Our antenna group needs a bench rig that points a small mesh dish about two axes, for beam-steering experiments indoors. We'd build two a year for our own use. The reflector is a bought one in woven wire, 295 mm across and 25 mm deep, flat over the middle 62 mm, with a 24.4 mm centre hole. In front of it goes a dummy feed whose tip stands 100 mm out. The dish has to point anywhere within 40° of straight ahead, at 10°/s or better, and its polarisation mustn't turn by more than 2° on the way. No motors, sensors or leads on the dish side please, they upset the measurements.

It should also carry 1 kg of test hardware behind the dish, and not sag or wag by more than 0.7° with that on. It must stay where it is when the power goes off. People will lean on the feed, so allow for 100 N downwards at its tip, at rest. The rig bolts to the edge of our bench, where there are four M8 threads: 136 mm apart along the edge, 106 mm front to back, the front pair 12 mm from the edge. The dish can hang over the side, but only leads may go further back than 190 mm from the edge. Keep it under 9 kg so one person can lift it on, and run it from 24 V.

Aim for about €4,000 a rig, parts and shop time together. Our workshop is a one-man general machine shop. He has a lathe and a three-axis mill but no gear-cutting machine, and heat treatment goes out.

# The design

**What the brief really asks**

The hard targets are 40° in every direction without twist, and nothing electrical on the dish side. The worst load is 100 N down on the feed's tip. The drives only have to hold it, not move against it.

**1. Pointing without twisting the polarisation**

A pan-and-tilt head, or one universal joint, is the cheap answer. At 40° along a diagonal each pivot stands at about 29°, and the dish has then twisted by 2·atan(tan²14.5°), about 7.6°. The brief allows 2°. Pan-and-tilt also puts a motor on the moving side.

I use two gimbals in series, mirrored about the middle of a common carrier. If both turn through equal angles, the twist of the second cancels that of the first. The carrier tilts by 22° and the dish by 44°.

**2. Making the second gimbal follow the first**

Two more motors would have to ride on the carrier. Smooth balls rolling on each other would slip: the push puts 100 N × 178 mm = 17.8 N m on the dish's joint, or 556 N at a 32 mm radius, which at a friction of 0.1 needs 5.6 kN of pressing force.

So two toothed spheres roll on each other, 1:1. Teeth crossed in two directions would need a five-axis mill. Ring teeth are an ordinary gear profile revolved about the axis, so a lathe and a ball cutter make them. Module 4 with 16 equivalent teeth gives 64 mm between centres. Each gimbal ring, tilted 22°, reaches 47 sin 22° + 8 cos 22° = 25 mm towards the other, inside its half of 32 mm.

**3. Taking the wag out of ring teeth**

Ring teeth slide along their grooves, so any gap in the mesh lets the dish wag across the plane of tilt. The fixed gear therefore slides on a stem, and a spring holds it in mesh: 6.5 mm of compression at 27.6 N/mm gives 180 N. A hand's push separates the gears with 556 × tan 20° = 202 N, so the gear then sits back 0.3 mm onto solid steel.

The flanks touch at points, with an estimated 2,470 MPa at worst. Both gears are 16MnCr5, case-hardened 0.7 mm deep to 60 HRC, polished and blackened.

**4. Tilting the carrier from behind**

Two push rods pull on balls 80 mm from the carrier's axis, 90° apart and both above it. The overhanging weight keeps both rods in tension, which takes up play in balls and threads.

- Stroke: 80 × sin 22° = 30 mm each way.
- Push: the carrier must resist 100 N × (64 + 2 × 178) mm = 42 N m. Each ball stands 56.6 mm above the axis, so each rod takes 42 / (2 × 0.0566) = 371 N, and about 420 N with the dish and payload. With the dish fully aside a rod's lever shortens, and its pull can reach 420 / cos 22° = 453 N.
- Moving: dish, payload and friction ask about 60 N per rod.

Each actuator swings as a whole in a ball seat, which saves a slider and a separate link.

**5. A drive that fits behind the bench edge**

A separate screw with a 25 mm coupling and a 7 mm bearing would take the rear from 165 to 197 mm, past the 190 mm limit. So the motor's shaft is the lead screw, shouldered between two bearings that take the thrust.

The front bearing takes the rod's pull, up to 453 N. Catalogues advise only 340 N or so along a 608, so this one is an angular contact bearing of the same 8 × 22 × 7 mm, with a catalogue rating along the shaft of at least 500 N. It must be fitted the way round that takes a pull on the screw, and the tension in the rods keeps its balls seated. The rear one is a 608.

The screw is M6 × 1. A Tr8 screw would leave less than 1 mm of wall in a 10 mm rod, and the keyway alone is 1 mm deep. At a 3.4° lead angle it locks itself, so no brake is needed. At 600 rpm the motor gives 0.19 N m; at 25% efficiency that is 2π × 0.19 × 0.25 / 0.001 = 298 N, against a rating of 150 N.

The rod runs at 10 mm/s. On an 80 mm lever the carrier turns at 7°/s and the dish at 14°/s.

**6. Pivots that carry a sideways shove**

The mesh force and the push add to 656 N on the front gimbal, at 45° to its pivots. That is 464 N along one pin, about 520 N with the weights. Flanged composite bushes 6 × 8 × 8 take 2 kN along and 5.9 kN across. They cost less than ball bearings and fit in the hubs. The rings are 7075 because the pins have only 4.75 mm of wall to sit in. Shims centre the gears.

**7. Frame and weight**

Base, pedestal and carrier are 6061. In steel they would add about 2.5 kg and break the 9 kg limit. The bracket is laser-cut S235, welded, because milling a U shape from solid wastes the machinist's time. Both its ball seats are bored after welding, in one set-up. Without the gussets, each 48 × 12 mm arm would see at most 453 N × 61 mm / 1,152 mm³ = 24 MPa, so the gussets add stiffness more than strength.

**8. Leads and homing**

Each actuator has one seven-core lead, held by a P-clip on the motor's back and ending in a GX12-7 plug. An M5 inductive sensor in each housing sees the bronze nut and gives the home position. Drivers, a fused 24 V 5 A supply and a latching stop button are in a separate box.

**Making, for two a year**

- Turned: shafts and guide tubes in C45, pins in 42CrMo4, rods and studs in 303, seats and sockets in brass, nuts and guide bushes in bronze, motor housings, dish hub and feed in 6061. The gears are turned and their gaps cut with a ball cutter; fits are ground after hardening.
- Milled: base, pedestal and lugs. The carrier and gimbal rings are turned from tube, then milled.
- Laser-cut: bracket pieces, pin caps and plates.
- Bought: reflector, motors with the special screw and front bearing, sensors, plugs, bushes, shims, screws. The mesh spring is coiled.

**Assembly and service**

1. Dowel and screw pedestal and bracket to the base. Seat the guide tubes.
2. Press in the bushes and bolt on the fixed shaft. Slide in the fixed gear, and hang the rear ring and the carrier.
3. Build the front gimbal aside on the output shaft, bring it into mesh through the carrier's front, and pin it.
4. Fit lugs, sockets, studs and rods, then each motor on its housing.
5. Put the mesh spring in through the pedestal and turn its M16 screw flush.
6. Clamp the dish under the feed, plug in, and home both slides.

With its sensor and two dog screws out, a motor unscrews from its nut together with the housing.

**Check against the brief**

- 40° in any direction: met, 44°. At 22° the carrier clears the fixed flange and its screw heads by over 5 mm.
- Polarisation within 2°: met in the geometry, which gives no twist; the effect of play is to be tested.
- 10°/s: met, about 12°/s at the slowest, when circling at full tilt.
- 1 kg payload: met by the drives, 60 N against 150 N. The output flange has no spare holes, so the hardware must be clamped round its rim.
- Sag and wag under 0.7°: to be tested. The estimate, fully aside, is just under 0.3° bare and 0.5° loaded.
- Holds without power: met, by the screws; at 25% efficiency they are well under the 50% it takes to run back.
- 100 N on the feed: met at the rods, where the M6 screw is weakest (453 N / 20.1 mm² = 23 MPa, against about 200 MPa for 304), and at the motors' front bearings, which are rated for at least 500 N, a tenth above the pull of 453 N. The gear flanks are to be tested, and a static limit worked out to set against their 2,470 MPa.
- Nothing electrical on the dish side: met, motors, sensors and leads are all behind the bracket.
- Reflector and feed: met; the hub is 60 mm across on the 62 mm flat, and the feed's tip stands 100 mm out.
- Bench threads: met, 106 × 136 mm, the front pair 12 mm from the plate's front edge.
- 190 mm behind the edge: met, about 165 mm with a motor swung fully.
- Under 9 kg: met, 7.5 kg, which leaves 1.5 kg for the guard.
- 24 V: met, the drivers (5 A) and the sensors (0.1 A) both run from it.
- Workshop: no part needs a gear-cutting machine; laser cutting, welding, hardening, grinding and anodising go out.
- €4,000: not costed. Bought parts, outside work and shop hours must be added up before release. Ring-tooth gears, plain bushes, a welded bracket and steppers without encoders serve it.

Open points and trade-offs:

- Only software keeps the carrier within 22°. With both slides near their ends it can hit the fixed flange. A finger caught there would be crushed, and the self-locking screws would keep hold of it. Guarding that gap is missed. A rigid guard needs slots over 34 mm wide for the lugs, whose balls swing 30 mm back, and a finger fits through those. A guard that keeps fingers out in every pose, and clears the rods and the fully tilted carrier, is still to be worked out.
- There are no encoders, so a stalled motor goes unnoticed until the next homing, and the software limit is off by the lost steps. This stays open: the motors need encoders, or the controller a regular check against the home sensors.
- There are no seals, so the rig stays indoors.
- The motor's screw and front bearing are a special order, and the bearing adds to the price.
- The mesh takes a set from about 13 N on its rim, so the dish is handled by the feed.

I haven't drawn the guard into the model below. I won't release it for building until the guard is in.

design.py (build123d, millimetres) builds the pieces and their assembly, and ends with product, the parts list, where each made piece names the folder of its shop programs. Its other words: bodies: what moves as one, the first standing still; joins: how the copies of a body hold; joints: a tree, each at 0 in the pose drawn; flexible: thin and springy; loops: pins that close a linkage; couples: gears, screws, belts and cables; followers: pushed along until they touch; springs: their two ends; cables: drawn only; order: each copy with the way it comes from, and how far; show: about six seconds of the product at work; stands: false if it is held, hung or bolted down; mounted: what a wall, door or bench holds; yearly: how many are made in a year; spec: the ratings, loads, sizes and flows of such a product; drives: what moves each axis; tools: tool points with their payload; tolerances: datums, sizes and fits that matter, by piece. Part 1 of 2:

FILE: design.py
"""Two-axis antenna pointing rig: two ring-tooth spherical gears in a gimballed carrier, tilted by two electric push rods."""

import math
from functools import cache

from build123d import *


# Layout; x = 0 at the centre of the fixed gear
BENCH_Z = 21
AXIS_Z = 46
GIMBAL_ROLL = 45  # the pivots lie on the diagonals
SWING = 22  # the carrier, in any direction from straight; the dish turns twice as far
SWIVEL = 7.5  # each actuator in its seat
INNER_TILT, OUTER_TILT = 9.5, -10.5
BRACKET_X, ACTUATOR_Y, ACTUATOR_Z = -131, 52, 101
LUG_RADIUS = 80
MOTOR_ROLL = 45
EDGE = 0.5  # lead-ins and broken edges
SLIP = 0.02  # a pilot or spigot under its bore
PRESS = 0.02  # a pressed pin or bush over its bore
RUN = 0.05  # a sliding shaft under its bore
BALL_PLAY = 0.08  # the overhang keeps both rods in tension, which takes it up
PITCH = {2.5: 0.45, 3: 0.5, 4: 0.7, 5: 0.8, 6: 1, 16: 2}  # ISO 261 coarse
CLEAR = {2.5: 2.9, 3: 3.4, 4: 4.5, 5: 5.5, 6: 6.6, 8: 9}  # ISO 273 medium
HEAD = {2.5: 4.5, 3: 5.5, 4: 7, 5: 8.5, 6: 10}  # ISO 4762
KEY = {2.5: 2, 3: 2.5, 4: 3, 5: 4, 6: 5}
SINK_M4 = 9  # for ISO 10642
FINE = 1  # pitch of the fine threads

# Base plate and pedestal
BASE_L, BASE_W, BASE_T, BASE_R = 130, 160, 12, 10
BENCH_PITCH, BENCH_SINK = (106, 136), 18  # for four ISO 10642 M8 into the bench
PEDESTAL_T, PEDESTAL_X = 24, -52
BASE_SETBACK = 0.5  # behind the pedestal's face, so that the fixed flange seats on the pedestal alone
BASE_X = PEDESTAL_X - BASE_SETBACK - BASE_L / 2
PEDESTAL_SCREWS, PEDESTAL_DOWELS = (-30, 0, 30), (-12, 12)
PEDESTAL_TAP, PEDESTAL_CBORE = 14, (11, 6.5)
PEDESTAL_HOLE = 17  # the mesh spring and its screw go in from behind
DOWEL_D, DOWEL_L, DOWEL_PROUD = 5, 16, 6

# Bracket
FOOT_L, FOOT_W, FOOT_T = 60, 152, 8
FOOT_SCREWS = [(x, y) for x in (-22, 22) for y in (-65, 0, 65)]
FOOT_DOWELS = [(-22, 26), (22, -26)]
UPRIGHT_T, EAR_R, GAP_Z, GAP_R = 12, 24, 40, 12
TENON_W, TENON_H, TENON_Y, TENON_PLAY = 24, 7, 28, 0.6
GUSSET_H, GUSSET_T, GUSSET_LAND, GUSSET_CLIP = 54, 5, 1.5, 6

# Ball seats of the actuators
TUBE_BALL_D = 26
SEAT_D, SEAT_NECK_D, SEAT_LIP, SEAT_REACH, SEAT_GAP = 30, 27, 2, 6.5, 0.5
SEAT_FLANGE_D, SEAT_FLANGE_T, SEAT_MOUTH_D = 44, 5, 24
SEAT_PCD, SEAT_CBORE, SEAT_TAP = 37, (5, 2.7), 7

# Shafts
SHAFT_D, FLANGE_D, FLANGE_T, FLANGE_PCD, SHAFT_FILLET = 25, 76, 10, 60, 1.5
PILOT_D, PILOT_L, FLANGE_TAP = 25, 5, 12
FIXED_HUB_D = 50  # carries the rear inner pivots, and lets a driver past to the flange screws
SPIGOT_D, SPIGOT_L = 16, 18
CROSS_PIN_D, CROSS_PIN_L, CROSS_PIN_WALL, CROSS_PIN_TAPER, CROSS_PIN_SLOT = 6, 40, 1.2, 1.3, 0.72  # ISO 8752 spring pin, in drilled H12 holes
OUTPUT_Z, OUTPUT_PCD, OUTPUT_CBORE = 53, 44, (9.5, 3.5)
OUTPUT_PILOT_D, OUTPUT_PILOT_L = 30, 3

# Spherical gears: a stub involute spur profile revolved about the polar axis
MODULE, TEETH, PRESSURE_ANGLE = 4, 16, 20
ADDENDUM, TIP_BREAK = 0.9 * MODULE, 0.3
BACKLASH = 0.02  # as cut; the mesh spring closes it, and the teeth run in EP grease
PITCH_R = MODULE * TEETH / 2
TIP_R, BASE_CIRCLE_R = PITCH_R + ADDENDUM, PITCH_R * math.cos(math.radians(PRESSURE_ANGLE))
CENTRES = 2 * PITCH_R
RING_STEP = 360 / TEETH
PEG_GAPS = [(k + 0.5) * RING_STEP for k in range(3)]
PIT_GAPS = [k * RING_STEP for k in range(3)]
HUB_D, HUB_BACK, HUB_FRONT = 62, 10, 9
GEAR_NECK_D, GEAR_NECK_Z = 55, 13.5  # behind the pit gear's last ring
GEAR_FILLET = 0.5

# Ring teeth slide along their grooves, so any gap in the mesh would let the dish wag across the plane of tilt.
# The peg gear therefore slides in the fixed shaft, and a spring holds it against both flanks with 180 N; under a hard push it sits back on the hub.
# No free play is left; slewed fully aside, the dish gives just under 0.3 degrees under its own weight and 0.5 with the payload.
STEM_D, STEM_END, GEAR_FLOAT = 16, -15, 0.3
SPRING_D, SPRING_WIRE, SPRING_COILS, SPRING_FREE = 13.5, 2.2, 6, 32.5  # 27.6 N/mm
PRELOAD_D, PRELOAD_L, PRELOAD_KEY, PRELOAD_TAP = 16, 16, 8, 20  # ISO 4026, screwed in flush with the pilot
SHAFT_END = PEDESTAL_X - PILOT_L
SPRING_Z = SHAFT_END + PRELOAD_L
SPRING_L = STEM_END - SPRING_Z

# Gimbals: each pivot is a headed pin that slips into its hole, is clamped by a plate, and runs in a flanged bush
RING_D, RING_BORE, RING_W, RING_FLAT = 94, 74.5, 16, 42
CAP_L, CAP_R, CAP_PITCH = 33, 7, 22
PIVOT_BORE, PIVOT_D, PIVOT_L, PIVOT_FLANGE, PIVOT_WALL = 6, 8, 8, 12, 1  # ISO 3547 composite bush in an H7 seat: 5.9 kN across, 2 kN along
INNER_SEAT, OUTER_SEAT, SEAT_SPOT_D = 24, 46, 13  # from the axis to the faces under the bushes' flanges
PIN_D, PIN_HEAD_D, PIN_HEAD_T, JOURNAL_L = 10, 14, 1.5, 8
SHIM_D, SHIM_T = 9.9, 0.5  # between shoulder and bush; picked from 0.3 to 0.7 to centre the gear without end play
NIP, NIP_BAND = 0.04, 0.02  # the pin's head over its recess, and the plus or minus of each
RECESS_D, RECESS_DEPTH = PIN_HEAD_D + 0.1, PIN_HEAD_T - NIP

# Carrier, plates and lugs
CARRIER_D, CARRIER_BORE, CARRIER_END, CARRIER_FLAT = 118, 102, 18, 57
BAR_W, WINDOW_R, WINDOW_FLOOR = 28, 6, 33
PLATE_L, PLATE_W, PLATE_T, PLATE_R, PLATE_PITCH = 34, 26, 4, 5, (20, 13)
LUG_T, LUG_R, LUG_EAR, LUG_EAR_T, LUG_SCREW_Y, LUG_FILLET = 10, 13, 21, 6, 17, 3.5
LUG_H = LUG_RADIUS - CARRIER_FLAT
LUG_SLIT, LUG_TAP, LUG_DOWEL_L = 1, 12, 5.5
SOCKET_D, SOCKET_FLANGE_D, SOCKET_FLANGE_T = 22, 27, 4
SOCKET_THREAD, SOCKET_THREAD_Z, SOCKET_MOUTH = 18, 2, 64  # the mouth as an angle on the ball: the stud swings 37 degrees
PLUG_NOSE_D, PLUG_NOSE_Z, PLUG_THREAD_Z, PLUG_HOLE = 16.7, 1.5, 2.5, 6
PLUG_HEAD_D, PLUG_HEAD_T, PLUG_RELIEF = 21, 2, (16.5, 1.6)  # the head seats before the cup grips
SLOT_W, SLOT_DEPTH = 1.5, 1.2  # for a screwdriver

# Push rods
ROD_D, ROD_L, STUD_L = 10, 88, 40
STUD_BALL_D, STUD_NECK_D, STUD_NECK_L, STUD_TAPER, STUD_FILLET = 16, 6, 10, 3, 1.5
STUD_THREAD, STUD_PITCH, STUD_THREAD_L, STUD_RELIEF = 7, 0.5, 10, (6.2, 1.3)
ROD_BORE, ROD_PILOT, ROD_THREAD_END, ROD_TAP = 6.5, (8.7, 2), 10, 11
KEYWAY_W, KEYWAY_DEPTH, KEYWAY_Z = 3, 1, (12.5, 76)
ROD_FLATS, ROD_FLATS_L = 9, 6  # for a spanner; they stay outside the bush
SCREW_D, SCREW_LEAD, SCREW_L = 6, 1, 75  # rolled M6 x 1, 6g, greased; it locks itself
NUT_L, NUT_THREAD_L, NUT_TAP = 16, 7, 7.5
NUT_HOLES, NUT_HOLE_D, NUT_HOLE_DEPTH = ((0, -5.5), (0, 5.5)), 2.5, 3  # for a pin spanner

# Guide tubes and housings; z = 0 at the tube's ball
TUBE_D, TUBE_FRONT, KEY_Z = 20, 52, 47
TUBE_BORE, TUBE_BACK, BUSH_L = 16, -28, 9
TUBE_RELIEF_D, TUBE_RELIEF_TAPER = 16.2, 1  # inside the housing, where the dog screws squeeze the tube, the nut runs clear
KEY_HEAD_D, KEY_HEAD_T, KEY_SEAT, KEY_SLOT = 6, 1.5, 9.5, 0.8
KEY_THREAD_L, KEY_RELIEF, KEY_TIP_D, KEY_L = 4.2, (3, 1.3), 2.9, 5.3
HOUSING_D, HOUSING_FRONT, HOUSING_SQUARE, HOUSING_CORNERS_D, HOUSING_FLANGE_T = 33, -10, 42, 55, 9
HOUSING_CBORE = (6, 3)
HOUSING_BORE = 17
MOTOR_Z = TUBE_BACK - HOUSING_FLANGE_T
DOG_ANGLES, DOG_Z, DOG_SCREW_D, DOG_SCREW_L, DOG_D, DOG_L = (0, 180), -16, 5, 6, 3.5, 1.5  # ISO 4028 screws with the short dog, which ends within the tube's wall, clock the housing and keep it on

# NEMA 17 linear stepper: its shaft is the lead screw, shouldered between two bearings of 608 size; the front one is an angular contact bearing and takes the rod's pull
MOTOR_SQUARE, MOTOR_L, MOTOR_FRONT, MOTOR_REAR, MOTOR_CHAMFER, STACK_CHAMFER = 42.3, 40, 13, 12, 3, 6.5
MOTOR_PITCH, MOTOR_TAP, MOTOR_PILOT_D, MOTOR_PILOT_H = 31, 4.5, 22, 2  # NEMA 17 face
ROTOR_D, AIR_GAP, YOKE_D, POLE_W, COIL, COIL_R = 22, 0.2, 36, 4.5, (4, 9.5, 21), 14.5
MOTOR_SHAFT_D, MOTOR_SHOULDER_D, MOTOR_BEARING, MOTOR_BEARING_Z = 8, 11, (22, 7), (-9, -38)
MOTOR_SOCKET, MOTOR_SOCKET_R, LEAD_D, LEAD_RUN = (6, 14, 5), 15, 5, 55
CLIP_W, CLIP_T, CLIP_BEND, CLIP_HOLE, CLIP_REACH, CLIP_END = 10, 1.2, 1, 4.4, 10.5, 15.5  # a nylon P-clip on the motor's back grips the lead
CLIP_SCREW_R, CLIP_TAP, CLIP_WASHER = 15.5, 6, (4.3, 9, 0.8)  # M4, with an ISO 7089 washer

# Home sensor and GX12-7 plug. The sensor looks through the tube's wall at the bronze nut, which covers it for the inner 13 mm of the stroke.
SENSOR_ANGLE, SENSOR_Z, SENSOR_D, SENSOR_PITCH, SENSOR_L = 270, -21, 5, 0.5, 12
SENSOR_GAP = 0.3  # set by its thread and lock nut; on bronze it switches at 0.55 or more
SENSOR_NUT, SENSOR_SEAT, SENSOR_SPOT_D, SENSOR_LEAD = (7, 2.5), 15.7, 10, 2.5
GX_SLEEVE_D, GX_RING_D, GX_BODY_D, GX_L, GX_PINS_R = 9.3, 15, 13, 34, 2.7
GX_X, GX_Y = -300, 10  # where the plugs lie

# Dish and feed; z = 0 at the moving gear's centre
DISH_HUB_D, DISH_HUB_NECK, DISH_Z = 60, (53, 2.5), 77
DISH_HUB_HOLE, DISH_HUB_HOLE_ANGLE, DISH_HUB_HOLE_Z = (5, 3), 180, 71  # for a pin spanner
DISH_D, DISH_DEPTH, DISH_T, DISH_FLAT_R, DISH_BOWL_R = 295, 25, 0.6, 31, 142
MESH_PITCH, MESH_STRAND = 5, 0.8
EYE_R, EYE_ANGLE, EYE_D = 133, 17, 14  # two holes in the mesh, one on each side of the splice
RIM_W, RIM_T, RIM_GAP, SPLICE_ANGLE, SPLICE_OUT = 5, 1.5, 0.5, 30, 1.5
FEED_D, FEED_END, FEED_HEAD_D, FEED_TIP, FEED_TIP_D, FEED_BEVEL = 50, 140, 63, 178, 50, 5
FEED_HOLES, FEED_HOLE_D, FEED_HOLE_DEPTH, FEED_HOLE_Z = 6, 5, 4, 164  # for a pin spanner
FEED_PILOT, FEED_STUD, FEED_STUD_L, FEED_BORE, FEED_FLOOR = (24, 2.3), 20, 11, 43, 5
FEED_THREAD, FEED_PITCH, FEED_THREAD_L = 48, 1.5, 12

UP = (Align.CENTER, Align.CENTER, Align.MIN)
DOWN = (Align.CENTER, Align.CENTER, Align.MAX)
Z_PLATE = Plane.XY.offset


def section(*corners):
    """Half the section of a turned piece, as corners (r, z); a corner (r, z, c) is chamfered by c."""
    points = []
    for k, (r, z, *size) in enumerate(corners):
        here = Vector(r, z)
        beside = [Vector(corners[j % len(corners)][:2]) for j in (k - 1, k + 1)]
        points += [here + (other - here).normalized() * size[0] for other in beside] if size else [here]
    with BuildSketch(Plane.XZ) as half:
        Polygon(*points, align=None)
    return half.sketch


def inside_corner(piece, z):
    """The edge in which a shoulder at that height meets its shaft."""
    return piece.edges().filter_by(GeomType.CIRCLE).filter_by_position(Axis.Z, z - 0.1, z + 0.1).sort_by(SortBy.RADIUS)[0]


def radial(angle, radius, z=0):
    """A place on the side of a round piece: its z points outward, its x back along the axis."""
    return Rot(0, 0, angle) * Pos(radius, 0, z) * Rot(0, 90, 0)


def tapped(d, depth):
    """A blind tapped hole, drilled three pitches deeper than its thread."""
    pitch = PITCH[d]
    Cylinder(d / 2, depth, align=DOWN, mode=Mode.SUBTRACT)
    Cylinder((d - pitch) / 2, depth + 3 * pitch, align=DOWN, mode=Mode.SUBTRACT)


def bore(d, depth, lead=EDGE):
    """A fitting hole with its lead-in."""
    Cylinder(d / 2, depth, align=DOWN, mode=Mode.SUBTRACT)
    Cone(d / 2, d / 2 + lead, lead, align=DOWN, mode=Mode.SUBTRACT)


def grid(pitch):
    return [(i * pitch[0] / 2, j * pitch[1] / 2) for i in (-1, 1) for j in (-1, 1)]


def circle_of(pcd, start=0):
    return [polar_point(pcd / 2, start + 90 * k) for k in range(4)]


def polar_point(radius, angle):
    return radius * math.cos(math.radians(angle)), radius * math.sin(math.radians(angle))


# Frame

BRACKET_ON_BASE = BRACKET_X - BASE_X
PEDESTAL_ON_BASE = PEDESTAL_X - PEDESTAL_T / 2 - BASE_X
BASE_TAPS = [(BRACKET_ON_BASE + x, y) for x, y in FOOT_SCREWS]
BASE_DOWELS = [(BRACKET_ON_BASE + x, y) for x, y in FOOT_DOWELS] + [(PEDESTAL_ON_BASE, y) for y in PEDESTAL_DOWELS]
BASE_CBORES = [(PEDESTAL_ON_BASE, y) for y in PEDESTAL_SCREWS]
FOOT_TOP = BASE_T + FOOT_T
EARS = [(side * ACTUATOR_Y, ACTUATOR_Z - FOOT_TOP) for side in (-1, 1)]
SEAT_HOLES = circle_of(SEAT_PCD, 45)
FLANGE_HOLES = circle_of(FLANGE_PCD, GIMBAL_ROLL)


def make_base_plate():
    with BuildPart() as plate:
        with BuildSketch():
            RectangleRounded(BASE_L, BASE_W, BASE_R)
        extrude(amount=BASE_T)
        with Locations(Z_PLATE(BASE_T)):
            with Locations(*grid(BENCH_PITCH)):
                CounterSinkHole(CLEAR[8] / 2, BENCH_SINK / 2, counter_sink_angle=90)
            with Locations(*BASE_TAPS):
                Hole(6 / 2)
            with Locations(*BASE_DOWELS):
                bore(DOWEL_D - PRESS, BASE_T)
        with Locations(*[Location(at, (180, 0, 0)) for at in BASE_CBORES]):
            CounterBoreHole(CLEAR[6] / 2, PEDESTAL_CBORE[0] / 2, PEDESTAL_CBORE[1])
    return plate.part


def make_bracket_foot():
    with BuildPart() as foot:
        with BuildSketch():
            RectangleRounded(FOOT_L, FOOT_W, 1)
            with Locations((0, -TENON_Y), (0, TENON_Y)):
                Rectangle(UPRIGHT_T + TENON_PLAY, TENON_W + TENON_PLAY, mode=Mode.SUBTRACT)
        extrude(amount=FOOT_T)
        with Locations(*FOOT_SCREWS):
            Hole(CLEAR[6] / 2)
        with Locations(*[Location(at, (180, 0, 0)) for at in FOOT_DOWELS]):
            bore(DOWEL_D + SLIP, FOOT_T)
    return foot.part


def make_bracket_upright():
    ear_y, gap_y = EARS[0][1], GAP_Z - FOOT_TOP
    with BuildPart() as upright:
        with BuildSketch() as outline:
            Rectangle(FOOT_W, ear_y, align=(Align.CENTER, Align.MIN))
            with Locations((0, gap_y)):
                RectangleRounded(2 * (ACTUATOR_Y - EAR_R), 2 * ear_y, GAP_R, align=(Align.CENTER, Align.MIN), mode=Mode.SUBTRACT)
            with Locations(*EARS):
                Circle(EAR_R)
            with Locations((-TENON_Y, -TENON_H / 2), (TENON_Y, -TENON_H / 2)):
                Rectangle(TENON_W, TENON_H)
        extrude(outline.sketch, UPRIGHT_T, dir=(0, 0, 1))
        with Locations(*[(x, y, UPRIGHT_T) for x, y in EARS]):
            Hole(SEAT_NECK_D / 2 + 0.1)
            bore(SEAT_D, UPRIGHT_T - SEAT_LIP)
            with Locations(*SEAT_HOLES):
                tapped(2.5, SEAT_TAP)
    return upright.part


def make_gusset():
    reach = (FOOT_L - UPRIGHT_T) / 2
    with BuildPart() as gusset:
        with BuildSketch():
            Polygon((GUSSET_CLIP, 0), (reach, 0), (reach, GUSSET_LAND), (GUSSET_LAND, GUSSET_H), (0, GUSSET_H), (0, GUSSET_CLIP), align=None)
        extrude(amount=GUSSET_T)
    return gusset.part


def make_pedestal():
    drop = AXIS_Z - BASE_T
    with BuildPart() as pedestal:
        with BuildSketch(Z_PLATE(-PEDESTAL_T)):
            with BuildLine():
                top = CenterArc((0, 0), FLANGE_D / 2, 0, 180)
                Polyline(top @ 1, (-FLANGE_D / 2, -drop), (FLANGE_D / 2, -drop), top @ 0)
            make_face()
        extrude(amount=PEDESTAL_T)
        bore(PILOT_D, PILOT_L + 1)
        Hole(PEDESTAL_HOLE / 2)
        with Locations(*FLANGE_HOLES):
            tapped(6, FLANGE_TAP)
        with Locations(Plane((0, -drop, -PEDESTAL_T / 2), x_dir=(1, 0, 0), z_dir=(0, -1, 0))):
            with Locations(*[(x, 0) for x in PEDESTAL_SCREWS]):
                tapped(6, PEDESTAL_TAP)
            with Locations(*[(x, 0) for x in PEDESTAL_DOWELS]):
                bore(DOWEL_D + SLIP, DOWEL_PROUD + 2)
    return pedestal.part


def fixed_shaft_blank():
    face, front = PEDESTAL_X + FLANGE_T, HUB_FRONT - GEAR_FLOAT
    pilot, hub, core = (PILOT_D - SLIP) / 2, FIXED_HUB_D / 2, (PRELOAD_D - PITCH[PRELOAD_D]) / 2
    with BuildPart() as blank:
        revolve(section((PRELOAD_D / 2, SHAFT_END), (pilot, SHAFT_END, EDGE), (pilot, PEDESTAL_X), (FLANGE_D / 2, PEDESTAL_X, EDGE), (FLANGE_D / 2, face, EDGE),
                        (SHAFT_D / 2, face), (SHAFT_D / 2, -HUB_BACK), (hub, -HUB_BACK), (hub, front, EDGE), (STEM_D / 2, front, EDGE), (STEM_D / 2, STEM_END - 1),
                        (core, STEM_END - 1), (core, SHAFT_END + PRELOAD_TAP), (PRELOAD_D / 2, SHAFT_END + PRELOAD_TAP)), Axis.Z)
        fillet(inside_corner(blank, face), SHAFT_FILLET)
    return blank.part


def make_fixed_shaft():
    with BuildPart() as shaft:
        add(fixed_shaft_blank())
        with Locations(*circle_of(FLANGE_PCD)):
            Hole(CLEAR[6] / 2)
        with Locations(radial(90, INNER_SEAT), radial(270, INNER_SEAT)):
            Box(2 * HUB_BACK, FIXED_HUB_D, PIVOT_L, align=UP, mode=Mode.SUBTRACT)
            bore(PIVOT_D, INNER_SEAT, PIVOT_WALL)
    return shaft.part


# Gears and gimbals


def gap_half_angle(radius):
    """Half the width of a tooth gap, in degrees, at that distance from the gear's centre."""
    involute = lambda angle: math.tan(angle) - angle
    roll = involute(math.acos(min(BASE_CIRCLE_R / radius, 1))) - involute(math.radians(PRESSURE_ANGLE))
    return RING_STEP / 4 + math.degrees(BACKLASH / 4 / PITCH_R + roll + max(radius - TIP_R + TIP_BREAK, 0) / radius)


def from_pole(radius, angle):
    return polar_point(radius, 90 - angle)


ROOT_R = BASE_CIRCLE_R * (1 - math.tan(math.radians(gap_half_angle(BASE_CIRCLE_R))))


def tooth_gap(angle):
    """The section of the gap at that angle from the pole: two involute flanks with broken tips, and a full-round root."""
    radii = [BASE_CIRCLE_R + (TIP_R - TIP_BREAK - BASE_CIRCLE_R) * (k / 8) ** 2 for k in range(9)]
    flank = lambda radius, side: from_pole(radius, angle + side * gap_half_angle(radius))
    with BuildSketch() as gap:
        with BuildLine():
            inner, outer = [Spline(*[flank(r, side) for r in radii]) for side in (-1, 1)]
            ThreePointArc(inner @ 0, from_pole(ROOT_R, angle), outer @ 0)
            Polyline(inner @ 1, flank(TIP_R + TIP_BREAK, -1), from_pole(TIP_R + 1, angle), flank(TIP_R + TIP_BREAK, 1), outer @ 1)
        make_face()
    return gap.sketch


def gear_rim(gaps):
    """Where the last ring ends on the tip sphere."""
    return from_pole(TIP_R, gaps[-1] + RING_STEP - gap_half_angle(TIP_R))


def gear_section(gaps, back, toothed):
    """Half the section of a gear: the tip sphere out to the last ring, and the corners behind it."""
    with BuildSketch(Plane.XZ) as half:
        with BuildLine():
            RadiusArc((0, TIP_R), gear_rim(gaps), TIP_R)
            Polyline(gear_rim(gaps), *back, (0, TIP_R))
        make_face()
        for angle in gaps if toothed else ():
            add(tooth_gap(angle), mode=Mode.SUBTRACT)
    return half.sketch


def make_peg_gear(toothed=True):
    stem = (STEM_D - SLIP) / 2
    with BuildPart() as gear:
        revolve(gear_section(PEG_GAPS, [(HUB_D / 2, HUB_FRONT), (stem, HUB_FRONT), (stem, STEM_END + EDGE), (stem - EDGE, STEM_END), (0, STEM_END)], toothed), Axis.Z)
        fillet(inside_corner(gear, HUB_FRONT), GEAR_FILLET)
    return gear.part


def pit_body(toothed):
    hub, neck = HUB_D / 2, GEAR_NECK_D / 2
    back = [(neck, GEAR_NECK_Z), (neck, HUB_FRONT + 1), (hub - 1, HUB_FRONT + 1), (hub, HUB_FRONT), (hub, 2 * EDGE - HUB_BACK), (hub - 2 * EDGE, -HUB_BACK), (0, -HUB_BACK)]
    with BuildPart() as body:
        revolve(gear_section(PIT_GAPS, back, toothed), Axis.Z)
        fillet(inside_corner(body, HUB_FRONT + 1), GEAR_FILLET)
        with Locations(Location((0, 0, -HUB_BACK), (180, 0, 0))):
            bore(SPIGOT_D, SPIGOT_L + 1)
        fillet(inside_corner(body, SPIGOT_L + 1 - HUB_BACK), GEAR_FILLET)
    return body.part


def make_pit_gear():
    with BuildPart() as gear:
        add(pit_body(toothed=True))
        with Locations(radial(90, INNER_SEAT), radial(270, INNER_SEAT)):
            Cylinder(SEAT_SPOT_D / 2, HUB_D / 2, align=UP, mode=Mode.SUBTRACT)
            bore(PIVOT_D, INNER_SEAT, PIVOT_WALL)
        with Locations(radial(0, 0)):
            Hole(CROSS_PIN_D / 2)
    return gear.part


def make_mesh_spring():
    with BuildPart() as spring:
        Cylinder(SPRING_D / 2, SPRING_L, align=UP)
        Hole(SPRING_D / 2 - SPRING_WIRE)
    return spring.part


CAP_HOLES = [(0, -CAP_PITCH / 2), (0, CAP_PITCH / 2)]


def sleeve(d, hole, z0, z1):
    return section((hole / 2, z0, EDGE), (d / 2, z0, EDGE), (d / 2, z1, EDGE), (hole / 2, z1, EDGE))


def make_gimbal_ring():
    with BuildPart() as ring:
        revolve(sleeve(RING_D, RING_BORE, -RING_W / 2, RING_W / 2), Axis.Z)
        with Locations(radial(90, RING_FLAT), radial(270, RING_FLAT)):
            Box(2 * RING_W, RING_D, RING_W, align=UP, mode=Mode.SUBTRACT)
            bore(PIN_D, RING_W)
            with Locations(*CAP_HOLES):
                Hole(4 / 2, RING_W)
        with Locations(radial(0, OUTER_SEAT), radial(180, OUTER_SEAT)):
            Box(2 * RING_W, RING_D, RING_W, align=UP, mode=Mode.SUBTRACT)
            bore(PIVOT_D, RING_W, PIVOT_WALL)
    return ring.part


INNER_REACH = RING_FLAT - INNER_SEAT - PIVOT_WALL - SHIM_T
OUTER_REACH = CARRIER_FLAT - OUTER_SEAT - PIVOT_WALL - SHIM_T


def headed_pin(reach, journal=True):
    """z = 0 under the head; the shoulder lies reach below it."""
    seat, neck, tip = (PIN_D - SLIP) / 2, (PIVOT_BORE - SLIP) / 2, -reach - JOURNAL_L
    end = [(0, tip), (neck, tip, EDGE), (neck, -reach)] if journal else [(0, -reach)]
    with BuildPart() as pin:
        revolve(section(*end, (seat, -reach, 0.3), (seat, 0), (PIN_HEAD_D / 2, 0), (PIN_HEAD_D / 2, PIN_HEAD_T, 0.3), (0, PIN_HEAD_T)), Axis.Z)
    return pin.part


def make_ring_pin():
    return headed_pin(INNER_REACH)


def make_pivot_pin():
    return headed_pin(OUTER_REACH)


def cover(length, width, corner, holes):
    """A plate that clamps a pin, piloted on the pin's head."""
    with BuildPart() as plate:
        with BuildSketch():
            RectangleRounded(length, width, corner)
        extrude(amount=PLATE_T)
        with Locations(*[(x, y, PLATE_T) for x, y in holes]):
            CounterSinkHole(CLEAR[4] / 2, SINK_M4 / 2, counter_sink_angle=90)
        Hole(RECESS_D / 2, RECESS_DEPTH)
    return plate.part


def make_ring_cap():
    return cover(RING_W, CAP_L, CAP_R, CAP_HOLES)


def make_pivot_plate():
    return cover(PLATE_L, PLATE_W, PLATE_R, grid(PLATE_PITCH))


# Carrier: the stations are (angle, z) on its flats; 0 degrees is the far upper bar, 90 the near upper one

LUG_STATIONS = [(90, 0), (0, 0)]
PLATE_STATIONS = [(180, 0), (0, CENTRES), (180, CENTRES)]
PIN_STATIONS = [(angle, z) for z in (0, CENTRES) for angle in (0, 180)]


def carrier_blank():
    with BuildPart() as blank:
        revolve(sleeve(CARRIER_D, CARRIER_BORE, -CARRIER_END, CENTRES + CARRIER_END), Axis.Z)
    return blank.part


def make_carrier():
    with BuildPart() as carrier:
        add(carrier_blank())
        for angle in (0, 90, 180, 270):
            with Locations(radial(angle, CARRIER_FLAT, CENTRES / 2)):
                Box(2 * CENTRES, CARRIER_D, PLATE_T, align=UP, mode=Mode.SUBTRACT)
            with BuildSketch(Plane(radial(angle, WINDOW_FLOOR, CENTRES / 2))):
                with Locations(*[(0, side * (BAR_W + CARRIER_FLAT) / 2) for side in (-1, 1)]):
                    RectangleRounded(CENTRES, CARRIER_FLAT, WINDOW_R)
            extrude(amount=CARRIER_D / 2, mode=Mode.SUBTRACT)
        with Locations(*[radial(angle, CARRIER_FLAT, z) for angle, z in LUG_STATIONS + PLATE_STATIONS]):
            bore(PIN_D, OUTER_REACH)
            with Locations(*grid(PLATE_PITCH)):
                Hole(4 / 2, OUTER_REACH)
    return carrier.part


def make_lug():
    with BuildPart() as lug:
        with BuildSketch() as sole:
            RectangleRounded(PLATE_L, PLATE_W, PLATE_R)
            Rectangle(LUG_T, LUG_EAR, align=(Align.CENTER, Align.MIN))
            fillet([v for v in sole.vertices() if abs(v.X) < LUG_T / 2 + 0.1 and abs(v.Y - PLATE_W / 2) < 0.1], LUG_FILLET)
        extrude(amount=PLATE_T)
        with BuildSketch(Plane.YZ) as eye:
            Polygon((-LUG_R, 0), (LUG_EAR, 0), (LUG_EAR, LUG_H + LUG_EAR_T), (0, LUG_H + LUG_EAR_T), (-LUG_R, LUG_H), align=None)
            with Locations((0, LUG_H)):
                Circle(LUG_R)
            fillet([v for v in eye.vertices() if 0 < v.X < LUG_R - 0.1 and abs(v.Y - LUG_H - LUG_EAR_T) < 0.1], LUG_FILLET)
            with Locations((0, LUG_H)):
                Rectangle(2 * LUG_EAR, LUG_SLIT, align=(Align.MIN, Align.CENTER), mode=Mode.SUBTRACT)
        extrude(amount=LUG_T / 2, both=True)
        with Locations(radial(0, LUG_T / 2, LUG_H)):
            Hole(SOCKET_D / 2 + SLIP / 2, LUG_T)
        with Locations(*grid(PLATE_PITCH)):
            Hole(CLEAR[4] / 2, PLATE_T)
        with Locations((0, LUG_SCREW_Y, LUG_H)):
            Cylinder(CLEAR[4] / 2, LUG_EAR_T, align=UP, mode=Mode.SUBTRACT)
            tapped(4, LUG_TAP)
        Hole(RECESS_D / 2, RECESS_DEPTH)
    return lug.part


def make_lug_dowel():
    """Locates the lug that has no pivot pin under it."""
    return headed_pin(LUG_DOWEL_L, journal=False)


SOCKET_FRONT = LUG_T / 2 + SOCKET_FLANGE_T
CUP_R = (STUD_BALL_D + BALL_PLAY) / 2


def make_ball_socket():
    lip_r, lip_z = from_pole(CUP_R, 180 - SOCKET_MOUTH)
    core, back = (SOCKET_THREAD - FINE) / 2, -LUG_T / 2
    with BuildPart() as socket:
        revolve(section((lip_r + lip_z - back, back), (SOCKET_D / 2, back, EDGE), (SOCKET_D / 2, LUG_T / 2), (SOCKET_FLANGE_D / 2, LUG_T / 2), (SOCKET_FLANGE_D / 2, SOCKET_FRONT, EDGE),
                        (SOCKET_THREAD / 2, SOCKET_FRONT), (SOCKET_THREAD / 2, SOCKET_THREAD_Z), (core, SOCKET_THREAD_Z), (core, 0), (lip_r - EDGE, 0), (lip_r - EDGE, lip_z + EDGE)), Axis.Z)
        Sphere(CUP_R, mode=Mode.SUBTRACT)
    return socket.part


def make_socket_plug():
    relief, end, top = PLUG_RELIEF[0] / 2, SOCKET_FRONT - PLUG_RELIEF[1], SOCKET_FRONT + PLUG_HEAD_T
    with BuildPart() as plug:
        revolve(section((PLUG_HOLE / 2, PLUG_NOSE_Z), (PLUG_NOSE_D / 2, PLUG_NOSE_Z), (PLUG_NOSE_D / 2, PLUG_THREAD_Z), (SOCKET_THREAD / 2, PLUG_THREAD_Z + 0.65), (SOCKET_THREAD / 2, end),
                        (relief, end), (relief, SOCKET_FRONT), (PLUG_HEAD_D / 2, SOCKET_FRONT), (PLUG_HEAD_D / 2, top, EDGE), (PLUG_HOLE / 2, top)), Axis.Z)
        Sphere(CUP_R, mode=Mode.SUBTRACT)
        with Locations((0, 0, top)):
            Box(2 * SOCKET_THREAD, SLOT_W, SLOT_DEPTH, align=DOWN, mode=Mode.SUBTRACT)
    return plug.part


# Actuators


def make_ball_stud():
    shank, relief, tip = (ROD_D - RUN) / 2, STUD_RELIEF[0] / 2, -STUD_L - STUD_THREAD_L
    with BuildPart() as stud:
        revolve(section((0, tip), (STUD_THREAD / 2, tip, EDGE), (STUD_THREAD / 2, -STUD_L - STUD_RELIEF[1]), (relief, -STUD_L - STUD_RELIEF[1]), (relief, -STUD_L), (shank, -STUD_L, EDGE),
                        (shank, -STUD_NECK_L - STUD_TAPER), (STUD_NECK_D / 2, -STUD_NECK_L), (STUD_NECK_D / 2, 0), (0, 0)), Axis.Z)
        Sphere(STUD_BALL_D / 2)
        fillet(stud.edges().filter_by_position(Axis.Z, -STUD_BALL_D / 2, 1 - STUD_BALL_D / 2).sort_by(SortBy.LENGTH)[-1], STUD_FILLET)
        with Locations((0, 0, STUD_BALL_D / 2)):
            Box(STUD_BALL_D, SLOT_W, 2 * SLOT_DEPTH, align=DOWN, mode=Mode.SUBTRACT)
    return stud.part


def make_push_rod():
    rod, pilot = (ROD_D - RUN) / 2, ROD_PILOT[0] / 2
    with BuildPart() as tube:
        revolve(section((ROD_BORE / 2, 0), (pilot, 0), (pilot, ROD_PILOT[1]), (rod, ROD_PILOT[1] + 0.6), (rod, ROD_L, 0.3), (ROD_BORE / 2, ROD_L)), Axis.Z)
        with Locations((0, 0, ROD_L)):
            Hole(STUD_THREAD / 2, ROD_TAP)
        with BuildSketch(Plane(radial(180, ROD_D / 2 - KEYWAY_DEPTH, sum(KEYWAY_Z) / 2))):
            SlotCenterToCenter(KEYWAY_Z[1] - KEYWAY_Z[0], KEYWAY_W)
        extrude(amount=2 * KEYWAY_DEPTH, mode=Mode.SUBTRACT)
        with Locations(radial(90, ROD_FLATS / 2, ROD_L), radial(270, ROD_FLATS / 2, ROD_L)):
            Box(2 * ROD_FLATS_L, ROD_D, ROD_D, align=UP, mode=Mode.SUBTRACT)
    return tube.part


def make_lead_nut():
    piston, core = (TUBE_BORE - RUN) / 2, (ROD_D - FINE) / 2
    with BuildPart() as nut:
        revolve(section((SCREW_D / 2, 0), (piston, 0, EDGE), (piston, NUT_L, EDGE), (ROD_D / 2, NUT_L), (ROD_D / 2, NUT_L - NUT_TAP),
                        (core, NUT_L - NUT_TAP), (core, NUT_THREAD_L), (SCREW_D / 2, NUT_THREAD_L)), Axis.Z)
        with Locations(*NUT_HOLES):
            Hole(NUT_HOLE_D / 2, NUT_HOLE_DEPTH)
    return nut.part


TUBE_HOLES = [*[(MOTOR_ROLL + angle, DOG_Z, DOG_D + 0.1) for angle in DOG_ANGLES], (MOTOR_ROLL + SENSOR_ANGLE, SENSOR_Z, CLEAR[SENSOR_D])]


def make_guide_tube():
    spigot = (TUBE_D - SLIP) / 2
    with BuildPart() as tube:
        revolve(section((0, TUBE_BACK), (spigot, TUBE_BACK, EDGE), (spigot, 0), (TUBE_D / 2, 0), (TUBE_D / 2, TUBE_FRONT, EDGE), (0, TUBE_FRONT)), Axis.Z)
        Sphere(TUBE_BALL_D / 2)
        with Locations((0, 0, TUBE_FRONT)):
            bore(TUBE_BORE, TUBE_FRONT - TUBE_BACK)
        with Locations((0, 0, HOUSING_FRONT)):
            Cylinder(TUBE_RELIEF_D / 2, HOUSING_FRONT - TUBE_BACK, align=DOWN, mode=Mode.SUBTRACT)
            Cone(TUBE_RELIEF_D / 2, TUBE_BORE / 2, TUBE_RELIEF_TAPER, align=UP, mode=Mode.SUBTRACT)
        with Locations(radial(180, KEY_SEAT, KEY_Z)):
            Hole(CLEAR[4] / 2, TUBE_D / 4)
            Cylinder(KEY_HEAD_D / 2 + 0.25, KEY_HEAD_T, align=UP, mode=Mode.SUBTRACT)
        for angle, z, d in TUBE_HOLES:
            with Locations(radial(angle, TUBE_D / 2, z)):
                Hole(d / 2, TUBE_D / 4)
    return tube.part


def make_guide_bush():
    with BuildPart() as bush:
        revolve(sleeve(TUBE_BORE - SLIP, ROD_D, TUBE_FRONT - BUSH_L, TUBE_FRONT), Axis.Z)
        with Locations(radial(180, TUBE_BORE / 2, KEY_Z)):
            Hole(4 / 2, TUBE_BORE / 2)
    return bush.part


def make_key_screw():
    relief, tip = KEY_RELIEF[0] / 2, KEY_TIP_D / 2
    with BuildPart() as screw:
        revolve(section((0, -KEY_L), (tip, -KEY_L), (tip, -KEY_THREAD_L), (4 / 2, 0.55 - KEY_THREAD_L), (4 / 2, -KEY_RELIEF[1]), (relief, -KEY_RELIEF[1]), (relief, 0),
                        (KEY_HEAD_D / 2, 0), (KEY_HEAD_D / 2, KEY_HEAD_T), (0, KEY_HEAD_T)), Axis.Z)
        with Locations((0, 0, KEY_HEAD_T)):
            Box(2 * KEY_HEAD_D, SLOT_W, KEY_SLOT, align=DOWN, mode=Mode.SUBTRACT)
    return screw.part


def make_rear_seat():
    seat, shoulder = (SEAT_D - SLIP) / 2, SEAT_LIP - UPRIGHT_T / 2
    with BuildPart() as ring:
        revolve(section((TUBE_D / 2, -SEAT_REACH), (SEAT_NECK_D / 2, -SEAT_REACH, 0.3), (SEAT_NECK_D / 2, shoulder), (seat, shoulder, 0.3), (seat, -SEAT_GAP), (TUBE_D / 2, -SEAT_GAP)), Axis.Z)
        Sphere((TUBE_BALL_D + BALL_PLAY) / 2, mode=Mode.SUBTRACT)
    return ring.part


def make_front_seat():
    seat, face = (SEAT_D - SLIP) / 2, UPRIGHT_T / 2 + SEAT_FLANGE_T
    with BuildPart() as ring:
        revolve(section((SEAT_MOUTH_D / 2, SEAT_GAP), (seat, SEAT_GAP, EDGE), (seat, UPRIGHT_T / 2), (SEAT_FLANGE_D / 2, UPRIGHT_T / 2), (SEAT_FLANGE_D / 2, face, EDGE),
                        (SEAT_MOUTH_D / 2, face), (TUBE_D / 2 + 1.2, SEAT_REACH + 1), (TUBE_D / 2 + 1.2, SEAT_GAP + 1)), Axis.Z)
        Sphere((TUBE_BALL_D + BALL_PLAY) / 2, mode=Mode.SUBTRACT)
        with Locations(*[(x, y, face) for x, y in SEAT_HOLES]):
            CounterBoreHole(CLEAR[2.5] / 2, SEAT_CBORE[0] / 2, SEAT_CBORE[1])
    return ring.part


MOTOR_HOLES = grid((MOTOR_PITCH, MOTOR_PITCH))


def housing_blank():
    recess = (MOTOR_PILOT_D + SLIP) / 2
    with BuildPart() as blank:
        revolve(section((recess, MOTOR_Z, EDGE), (HOUSING_CORNERS_D / 2, MOTOR_Z), (HOUSING_CORNERS_D / 2, TUBE_BACK), (HOUSING_D / 2, TUBE_BACK), (HOUSING_D / 2, HOUSING_FRONT, 2 * EDGE),
                        (TUBE_D / 2, HOUSING_FRONT, EDGE), (TUBE_D / 2, TUBE_BACK), (HOUSING_BORE / 2, TUBE_BACK), (HOUSING_BORE / 2, MOTOR_Z + MOTOR_PILOT_H + 0.3),
                        (recess, MOTOR_Z + MOTOR_PILOT_H + 0.3)), Axis.Z)
    return blank.part


def make_motor_housing():
    with BuildPart() as housing:
        add(housing_blank())
        Box(HOUSING_SQUARE, HOUSING_SQUARE, -2 * MOTOR_Z, mode=Mode.INTERSECT)
        with Locations(*[(x, y, TUBE_BACK) for x, y in MOTOR_HOLES]):
            CounterBoreHole(CLEAR[3] / 2, HOUSING_CBORE[0] / 2, HOUSING_CBORE[1])
        with Locations(*[radial(angle, HOUSING_D / 2, DOG_Z) for angle in DOG_ANGLES]):
            Hole(DOG_SCREW_D / 2, HOUSING_D / 4)
        with Locations(radial(SENSOR_ANGLE, SENSOR_SEAT, SENSOR_Z)):
            Hole(SENSOR_D / 2, HOUSING_D / 4)
            Cylinder(SENSOR_SPOT_D / 2, SENSOR_NUT[1], align=UP, mode=Mode.SUBTRACT)
    return housing.part


# Output

OUTPUT_FACE = OUTPUT_Z + FLANGE_T
FEED_Z = DISH_Z + DISH_T
RIM_Z = DISH_Z + DISH_DEPTH


def make_output_shaft():
    pilot, spigot, tip = (OUTPUT_PILOT_D - SLIP) / 2, (SPIGOT_D - SLIP) / 2, HUB_BACK - SPIGOT_L
    with BuildPart() as shaft:
        revolve(section((0, tip), (spigot, tip, 2 * EDGE), (spigot, HUB_BACK), (SHAFT_D / 2, HUB_BACK, EDGE), (SHAFT_D / 2, OUTPUT_Z), (FLANGE_D / 2, OUTPUT_Z, EDGE),
                        (FLANGE_D / 2, OUTPUT_FACE, EDGE), (pilot, OUTPUT_FACE), (pilot, OUTPUT_FACE + OUTPUT_PILOT_L, EDGE), (0, OUTPUT_FACE + OUTPUT_PILOT_L)), Axis.Z)
        fillet(inside_corner(shaft, OUTPUT_Z), SHAFT_FILLET)
        with Locations(*[Location((x, y, OUTPUT_Z), (180, 0, 0)) for x, y in circle_of(OUTPUT_PCD)]):
            CounterBoreHole(CLEAR[5] / 2, OUTPUT_CBORE[0] / 2, OUTPUT_CBORE[1])
        with Locations(radial(0, 0)):
            Hole(CROSS_PIN_D / 2)
    return shaft.part


def make_dish_hub():
    neck, step = DISH_HUB_NECK[0] / 2, OUTPUT_FACE + DISH_HUB_NECK[1]
    with BuildPart() as hub:
        revolve(section((FEED_STUD / 2, OUTPUT_FACE), (neck, OUTPUT_FACE), (neck, step), (DISH_HUB_D / 2, step, EDGE), (DISH_HUB_D / 2, DISH_Z, EDGE), (FEED_STUD / 2, DISH_Z)), Axis.Z)
        with Locations(Location((0, 0, OUTPUT_FACE), (180, 0, 0))):
            bore(OUTPUT_PILOT_D, OUTPUT_PILOT_L + EDGE)
        with Locations((0, 0, DISH_Z)):
            bore(FEED_PILOT[0], FEED_PILOT[1])
        with Locations(*circle_of(OUTPUT_PCD)):
            Hole(5 / 2, DISH_Z)
        with Locations(radial(DISH_HUB_HOLE_ANGLE, DISH_HUB_D / 2, DISH_HUB_HOLE_Z)):
            Hole(DISH_HUB_HOLE[0] / 2, DISH_HUB_HOLE[1])
    return hub.part


def dish_height(r):
    """The back of the dish: flat under the hub, a cubic bowl, and an easing into the flat brim."""
    u, ease = min(max((r - DISH_FLAT_R) / (DISH_BOWL_R - DISH_FLAT_R), 0), 1), 14
    return DISH_DEPTH * u**3 * (1 + 3 * (1 - u**ease) / ease)


DISH_HOLE_R = FEED_PILOT[0] / 2 + 0.2
DISH_STATIONS = [DISH_HOLE_R, *range(15, 120, 5), *range(120, int(DISH_D / 2), 2), DISH_D / 2]
MESH_W = MESH_PITCH - MESH_STRAND
MESH_LINES = [(k + 0.5) * MESH_PITCH for k in range(int(DISH_BOWL_R / MESH_PITCH))]
MESH_QUARTER = [(x, y) for x in MESH_LINES for y in MESH_LINES if DISH_FLAT_R + MESH_W / 2 < math.hypot(x, y) < DISH_BOWL_R - EDGE]
EYES = [polar_point(EYE_R, 45 + side * EYE_ANGLE) for side in (-1, 1)]


def on_dish(p):
    return Vector(p.X, p.Y, dish_height(math.hypot(p.X, p.Y)))


def mesh_opening(x, y):
    """The edge of one opening, lying on the back of the dish."""
    corners = [Vector(x + i * MESH_W / 2, y + j * MESH_W / 2) for i, j in ((-1, -1), (1, -1), (1, 1), (-1, 1))]
    return Wire([Edge.make_spline([on_dish(p) for p in (a, (a + b) / 2, b)]) for a, b in zip(corners, corners[1:] + corners[:1])])


def eye_opening(x, y):
    return Wire([Edge.make_spline([on_dish(Vector(x, y) + Vector(polar_point(EYE_D / 2, start + k * 15))) for k in range(7)]) for start in (0, 90, 180, 270)])


@cache
def dish_quarter(*eyes):
    meridian = Edge.make_spline([Vector(r, 0, dish_height(r)) for r in DISH_STATIONS])
    cells = [cell for cell in MESH_QUARTER if all(math.dist(cell, eye) > (EYE_D + MESH_W) / 2 for eye in eyes)]
    skin = Face.revolve(meridian, 90, Axis.Z).make_holes([mesh_opening(*cell) for cell in cells] + [eye_opening(*eye) for eye in eyes])
    return Shell([f for f in Solid.extrude(skin, (0, 0, DISH_T)).faces() if min(max(v.X for v in f.vertices()), max(v.Y for v in f.vertices())) > 0.1])


def make_dish():
    quarters = {0: dish_quarter(), 90: dish_quarter(*EYES), 180: dish_quarter(), 270: dish_quarter()}
    return Solid(Shell([f for angle, quarter in quarters.items() for f in (Rot(0, 0, angle) * quarter).faces()]))


def make_dish_rim():
    with BuildPart() as rim:
        with BuildSketch(Plane.XZ):
            with Locations(((DISH_D - RIM_W) / 2, 0)):
                Rectangle(RIM_W, RIM_T)
        revolve(axis=Axis.Z, revolution_arc=360 - RIM_GAP)
    return rim.part


def make_rim_splice():
    with BuildPart() as splice:
        with BuildSketch():
            SlotArc(Edge.make_circle((DISH_D - RIM_W) / 2 + SPLICE_OUT, start_angle=-SPLICE_ANGLE / 2, end_angle=SPLICE_ANGLE / 2), RIM_W)
        extrude(amount=RIM_T, dir=(0, 0, 1))
    return splice.part


def make_feed_tube():
    pilot, step, tip = (FEED_PILOT[0] - RUN) / 2, FEED_Z - FEED_PILOT[1], FEED_Z - FEED_STUD_L
    neck, relief, end = FEED_STUD / 2 - 0.75, FEED_THREAD / 2 - 1.1, FEED_END + FEED_THREAD_L
    with BuildPart() as tube:
        revolve(section((0, tip), (FEED_STUD / 2, tip, 0.7), (FEED_STUD / 2, step - 2 * FINE), (neck, step - 2 * FINE), (neck, step), (pilot, step, 0.3), (pilot, FEED_Z), (FEED_D / 2, FEED_Z, EDGE),
                        (FEED_D / 2, FEED_END), (relief, FEED_END), (relief, FEED_END + 2 * FEED_PITCH), (FEED_THREAD / 2, FEED_END + 2 * FEED_PITCH), (FEED_THREAD / 2, end, 1),
                        (FEED_BORE / 2, end), (FEED_BORE / 2, FEED_Z + FEED_FLOOR), (0, FEED_Z + FEED_FLOOR)), Axis.Z)
    return tube.part


def make_feed_head():
    core, end, floor = (FEED_THREAD - FEED_PITCH) / 2, FEED_END + FEED_THREAD_L + FEED_PITCH, FEED_TIP - FEED_FLOOR
    with BuildPart() as head:
        revolve(section((FEED_THREAD / 2, FEED_END), (FEED_D / 2 + EDGE, FEED_END), (FEED_HEAD_D / 2, FEED_END + FEED_BEVEL), (FEED_HEAD_D / 2, FEED_TIP - FEED_BEVEL), (FEED_TIP_D / 2, FEED_TIP),
                        (0, FEED_TIP), (0, floor), (core, floor), (core, end), (FEED_THREAD / 2, end)), Axis.Z)
        with Locations(*[radial(k * 360 / FEED_HOLES, FEED_HEAD_D / 2, FEED_HOLE_Z) for k in range(FEED_HOLES)]):
            Hole(FEED_HOLE_D / 2, FEED_HOLE_DEPTH)
    return head.part


# Bought parts

STACK_L = MOTOR_L - MOTOR_FRONT - MOTOR_REAR
STACK_Z = -MOTOR_FRONT - STACK_L / 2
MOTOR_BACK = Rot(0, 0, -MOTOR_ROLL) * Pos(0, 0, -MOTOR_L)
SOCKET_AT = MOTOR_BACK * Pos(MOTOR_SOCKET_R, 0, 0)
CLIP_HOLE_AT = polar_point(CLIP_SCREW_R, 90 - MOTOR_ROLL)
CLIP_TOP = 2 * CLIP_T + 0.2

def make_motor_caps():
    with BuildPart() as caps:
        Box(MOTOR_SQUARE, MOTOR_SQUARE, MOTOR_L, align=DOWN)
        chamfer(caps.edges().filter_by(Axis.Z), MOTOR_CHAMFER)
        Cylinder(MOTOR_PILOT_D / 2, MOTOR_PILOT_H, align=UP)
        with Locations((0, 0, STACK_Z)):
            Box(2 * MOTOR_SQUARE, 2 * MOTOR_SQUARE, STACK_L, mode=Mode.SUBTRACT)
            Cylinder(YOKE_D / 2, COIL[2] + 2, mode=Mode.SUBTRACT)
        with Locations((0, 0, MOTOR_BEARING_Z[1])):
            Cylinder(MOTOR_BEARING[0] / 2, MOTOR_BEARING_Z[0] - MOTOR_BEARING_Z[1] + MOTOR_BEARING[1], align=UP, mode=Mode.SUBTRACT)
        Hole(SCREW_D / 2 + EDGE, MOTOR_L - 2)
        with Locations(*MOTOR_HOLES):
            Hole(3 / 2, MOTOR_TAP)
        with Locations(*[(x, y, -MOTOR_L) for x, y in MOTOR_HOLES]):
            Hole(HEAD[3] / 2, 1.2)  # the case screws' heads lie in these
        with Locations(SOCKET_AT):
            Box(*MOTOR_SOCKET, align=UP, mode=Mode.SUBTRACT)  # six-way socket
        with Locations((*CLIP_HOLE_AT, -MOTOR_L)):
            Hole(4 / 2, CLIP_TAP)
    return caps.part


def make_motor_stator():
    with BuildPart() as stator:
        with BuildSketch(Z_PLATE(STACK_Z)) as lamination:
            Rectangle(MOTOR_SQUARE, MOTOR_SQUARE)
            chamfer(lamination.vertices(), STACK_CHAMFER)
            Circle(YOKE_D / 2, mode=Mode.SUBTRACT)
            with PolarLocations(COIL_R, 8):
                Rectangle(2 * COIL[0], POLE_W)
            with PolarLocations(ROTOR_D / 2 + 0.3, 8):
                Rectangle(2, 7.5)  # pole shoes
            Circle(ROTOR_D / 2 + AIR_GAP, mode=Mode.SUBTRACT)
        extrude(amount=STACK_L / 2, both=True)
    return stator.part


def make_motor_winding():
    with BuildPart() as coils:
        with Locations((0, 0, STACK_Z)), PolarLocations(COIL_R, 8):
            Box(*COIL)
            Box(COIL[0], POLE_W, STACK_L, mode=Mode.SUBTRACT)
    return coils.part


def make_motor_bearings():
    with BuildPart() as bearings:
        with Locations(*[(0, 0, z) for z in MOTOR_BEARING_Z]):
            Cylinder(MOTOR_BEARING[0] / 2, MOTOR_BEARING[1], align=UP)
        Hole((MOTOR_SHAFT_D + RUN) / 2)
    return bearings.part


def make_motor_rotor():
    front, rear = MOTOR_BEARING_Z[0] - RUN, MOTOR_BEARING_Z[1] + MOTOR_BEARING[1] + RUN
    with BuildPart() as rotor:
        revolve(section((0, MOTOR_BEARING_Z[1]), (MOTOR_SHAFT_D / 2, MOTOR_BEARING_Z[1]), (MOTOR_SHAFT_D / 2, rear), (MOTOR_SHOULDER_D / 2, rear), (MOTOR_SHOULDER_D / 2, front), (MOTOR_SHAFT_D / 2, front),
                        (MOTOR_SHAFT_D / 2, -2.2), (SCREW_D / 2, -2.2), (SCREW_D / 2, SCREW_L, 0.7), (0, SCREW_L)), Axis.Z)
        with Locations((0, 0, STACK_Z)):
            Cylinder(ROTOR_D / 2 - 1, STACK_L)  # magnet
            with Locations((0, 0, -STACK_L / 4 - EDGE), (0, 0, STACK_L / 4 + EDGE)):
                Cylinder(ROTOR_D / 2, STACK_L / 2 - 1)  # toothed cups
    return rotor.part


def make_home_sensor():
    """z = 0 on its sensing face."""
    with BuildPart() as sensor:
        revolve(section((0, 0), (SENSOR_D / 2, 0, 0.3), (SENSOR_D / 2, SENSOR_L, 0.3), (0, SENSOR_L)), Axis.Z)
    return sensor.part


def make_sensor_nut():
    with BuildPart() as nut:
        with BuildSketch():
            RegularPolygon(SENSOR_NUT[0] / 2, 6, major_radius=False, rotation=30)
        extrude(amount=SENSOR_NUT[1])
        Hole(SENSOR_D / 2)
    return nut.part


def make_lead_clip():
    """The lead runs along y above the origin; the screw stands at +x."""
    loop, bend, upper = (LEAD_D + CLIP_T) / 2, CLIP_BEND + CLIP_T / 2, CLIP_TOP - CLIP_T / 2
    fall = math.degrees(math.asin((loop + CLIP_T / 2 - upper - bend) / (loop + bend)))
    knee = polar_point(loop + bend, fall)[0]
    with BuildPart() as clip:
        with BuildLine(Plane.XZ) as band:
            Line((CLIP_END, CLIP_T / 2), (0, CLIP_T / 2))
            CenterArc((0, loop + CLIP_T / 2), loop, -90, -270 - fall)
            CenterArc((knee, upper + bend), bend, 180 - fall, 90 + fall)
            Line((knee, upper), (CLIP_END, upper))
        with BuildSketch(Plane((CLIP_END, 0, CLIP_T / 2), x_dir=(0, 1, 0), z_dir=(-1, 0, 0))):
            Rectangle(CLIP_W, CLIP_T)
        sweep(path=band.line)
        with Locations((CLIP_REACH, 0)):
            Hole(CLIP_HOLE / 2)
        fillet(clip.edges().filter_by(Axis.Z).group_by(Axis.X)[-1], 0.4 * CLIP_W)
    return clip.part


def make_washer(hole, d, thickness):
    with BuildPart() as washer:
        Cylinder(d / 2, thickness, align=UP)
        Hole(hole / 2)
    return washer.part


def make_plug_body():
    sleeve_r, body_r, tail = GX_SLEEVE_D / 2, GX_BODY_D / 2, LEAD_D / 2
    with BuildPart() as body:
        revolve(section((sleeve_r - 0.7, 0), (sleeve_r, 0), (sleeve_r, 12.2), (body_r, 12.2), (body_r, GX_L - 11), (tail + 2, GX_L - 8), (tail + 2, GX_L), (tail, GX_L), (tail, 12.2), (sleeve_r - 0.7, 12.2)), Axis.Z)
        with Locations((0, sleeve_r - 0.2, 0)):
            Box(1.8, 0.9, 8.5, align=UP)  # key
        with Locations((-body_r + 1.5, 0, GX_L - 3.5), (body_r - 1.5, 0, GX_L - 3.5)):
            Box(3, 5, 5)  # ears of the cable clamp
    return body.part


def make_plug_ring():
    with BuildPart() as ring:
        with BuildSketch(Z_PLATE(3.5)):
            Circle(GX_RING_D / 2)
            with PolarLocations(GX_RING_D / 2, 30):
                Rectangle(0.7, 0.8, mode=Mode.SUBTRACT)
        extrude(amount=8.6)
        Hole(12 / 2, 10.1)  # M12 x 1
        Hole(GX_SLEEVE_D / 2 + 0.1)
    return ring.part


def make_plug_insert():
    with BuildPart() as insert:
        with BuildSketch(Z_PLATE(0.4)):
            Circle(GX_SLEEVE_D / 2 - 0.7)
            with Locations((0, 0), *[polar_point(GX_PINS_R, 60 * k) for k in range(6)]):
                Circle(EDGE, mode=Mode.SUBTRACT)
        extrude(amount=10.5)
    return insert.part


def make_pivot_bush():
    """z = 0 under its flange. It is sold oversize, and grips its seat."""
    inside, outside, end = PIVOT_BORE / 2, (PIVOT_D + PRESS) / 2, PIVOT_WALL - PIVOT_L
    with BuildPart() as bush:
        revolve(section((inside, end), (outside, end, 0.3), (outside, 0), (PIVOT_FLANGE / 2, 0), (PIVOT_FLANGE / 2, PIVOT_WALL), (inside, PIVOT_WALL, EDGE)), Axis.Z)
    return bush.part


def make_cross_pin():
    with BuildPart() as pin:
        Cylinder(CROSS_PIN_D / 2, CROSS_PIN_L, align=DOWN)
        chamfer(pin.edges().filter_by(GeomType.CIRCLE), CROSS_PIN_TAPER, CROSS_PIN_WALL / 2)
        Hole(CROSS_PIN_D / 2 - CROSS_PIN_WALL)
        with Locations((0, -CROSS_PIN_D / 2)):
            Box(CROSS_PIN_SLOT, CROSS_PIN_D, CROSS_PIN_L, align=DOWN, mode=Mode.SUBTRACT)
    return pin.part


def make_set_screw(d, length, key, dog=None):
    """z = 0 on its top; dog: the diameter and length of its point."""
    tip = [(dog[0] / 2, -length, 0.2), (dog[0] / 2, dog[1] - length), (d / 2, dog[1] - length)] if dog else [(d / 2, -length, 0.6)]
    with BuildPart() as screw:
        revolve(section((0, -length), *tip, (d / 2, 0), (0, 0)), Axis.Z)
        with BuildSketch():
            RegularPolygon(key / 2, 6, major_radius=False)
        extrude(amount=-0.4 * d, mode=Mode.SUBTRACT)
    return screw.part


def make_cap_screw(d, length):
    with BuildPart() as screw:
        revolve(section((0, -length), (d / 2, -length, d / 10), (d / 2, 0), (HEAD[d] / 2, 0), (HEAD[d] / 2, d, d / 10), (0, d)), Axis.Z)
        with BuildSketch(Z_PLATE(d)):
            RegularPolygon(KEY[d] / 2, 6, major_radius=False)
        extrude(amount=-0.55 * d, mode=Mode.SUBTRACT)
    return screw.part


def make_countersunk_screw(d, length):
    with BuildPart() as screw:
        revolve(section((0, -length), (d / 2, -length, d / 10), (d / 2, -0.62 * d), (1.12 * d, 0), (0, 0)), Axis.Z)
        with BuildSketch():
            RegularPolygon(KEY[d - 1] / 2, 6, major_radius=False)
        extrude(amount=-0.45 * d, mode=Mode.SUBTRACT)
    return screw.part


def make_dowel(d, length):
    with BuildPart() as dowel:
        Cylinder(d / 2, length, align=UP)
        chamfer(dowel.edges().filter_by(GeomType.CIRCLE), d / 10)
    return dowel.part


# Places. In the gimbal frames z runs toward the dish, x along the outer pivots and y along the inner ones.


def facing(origin, toward=(1, 0, 0)):
    return Location(Plane(origin, x_dir=Vector(0, 0, 1).cross(Vector(toward)), z_dir=toward))


def point(place, *at):
    return (place * Pos(*at)).position


def way(place, *to):
    return point(place, *to) - place.position
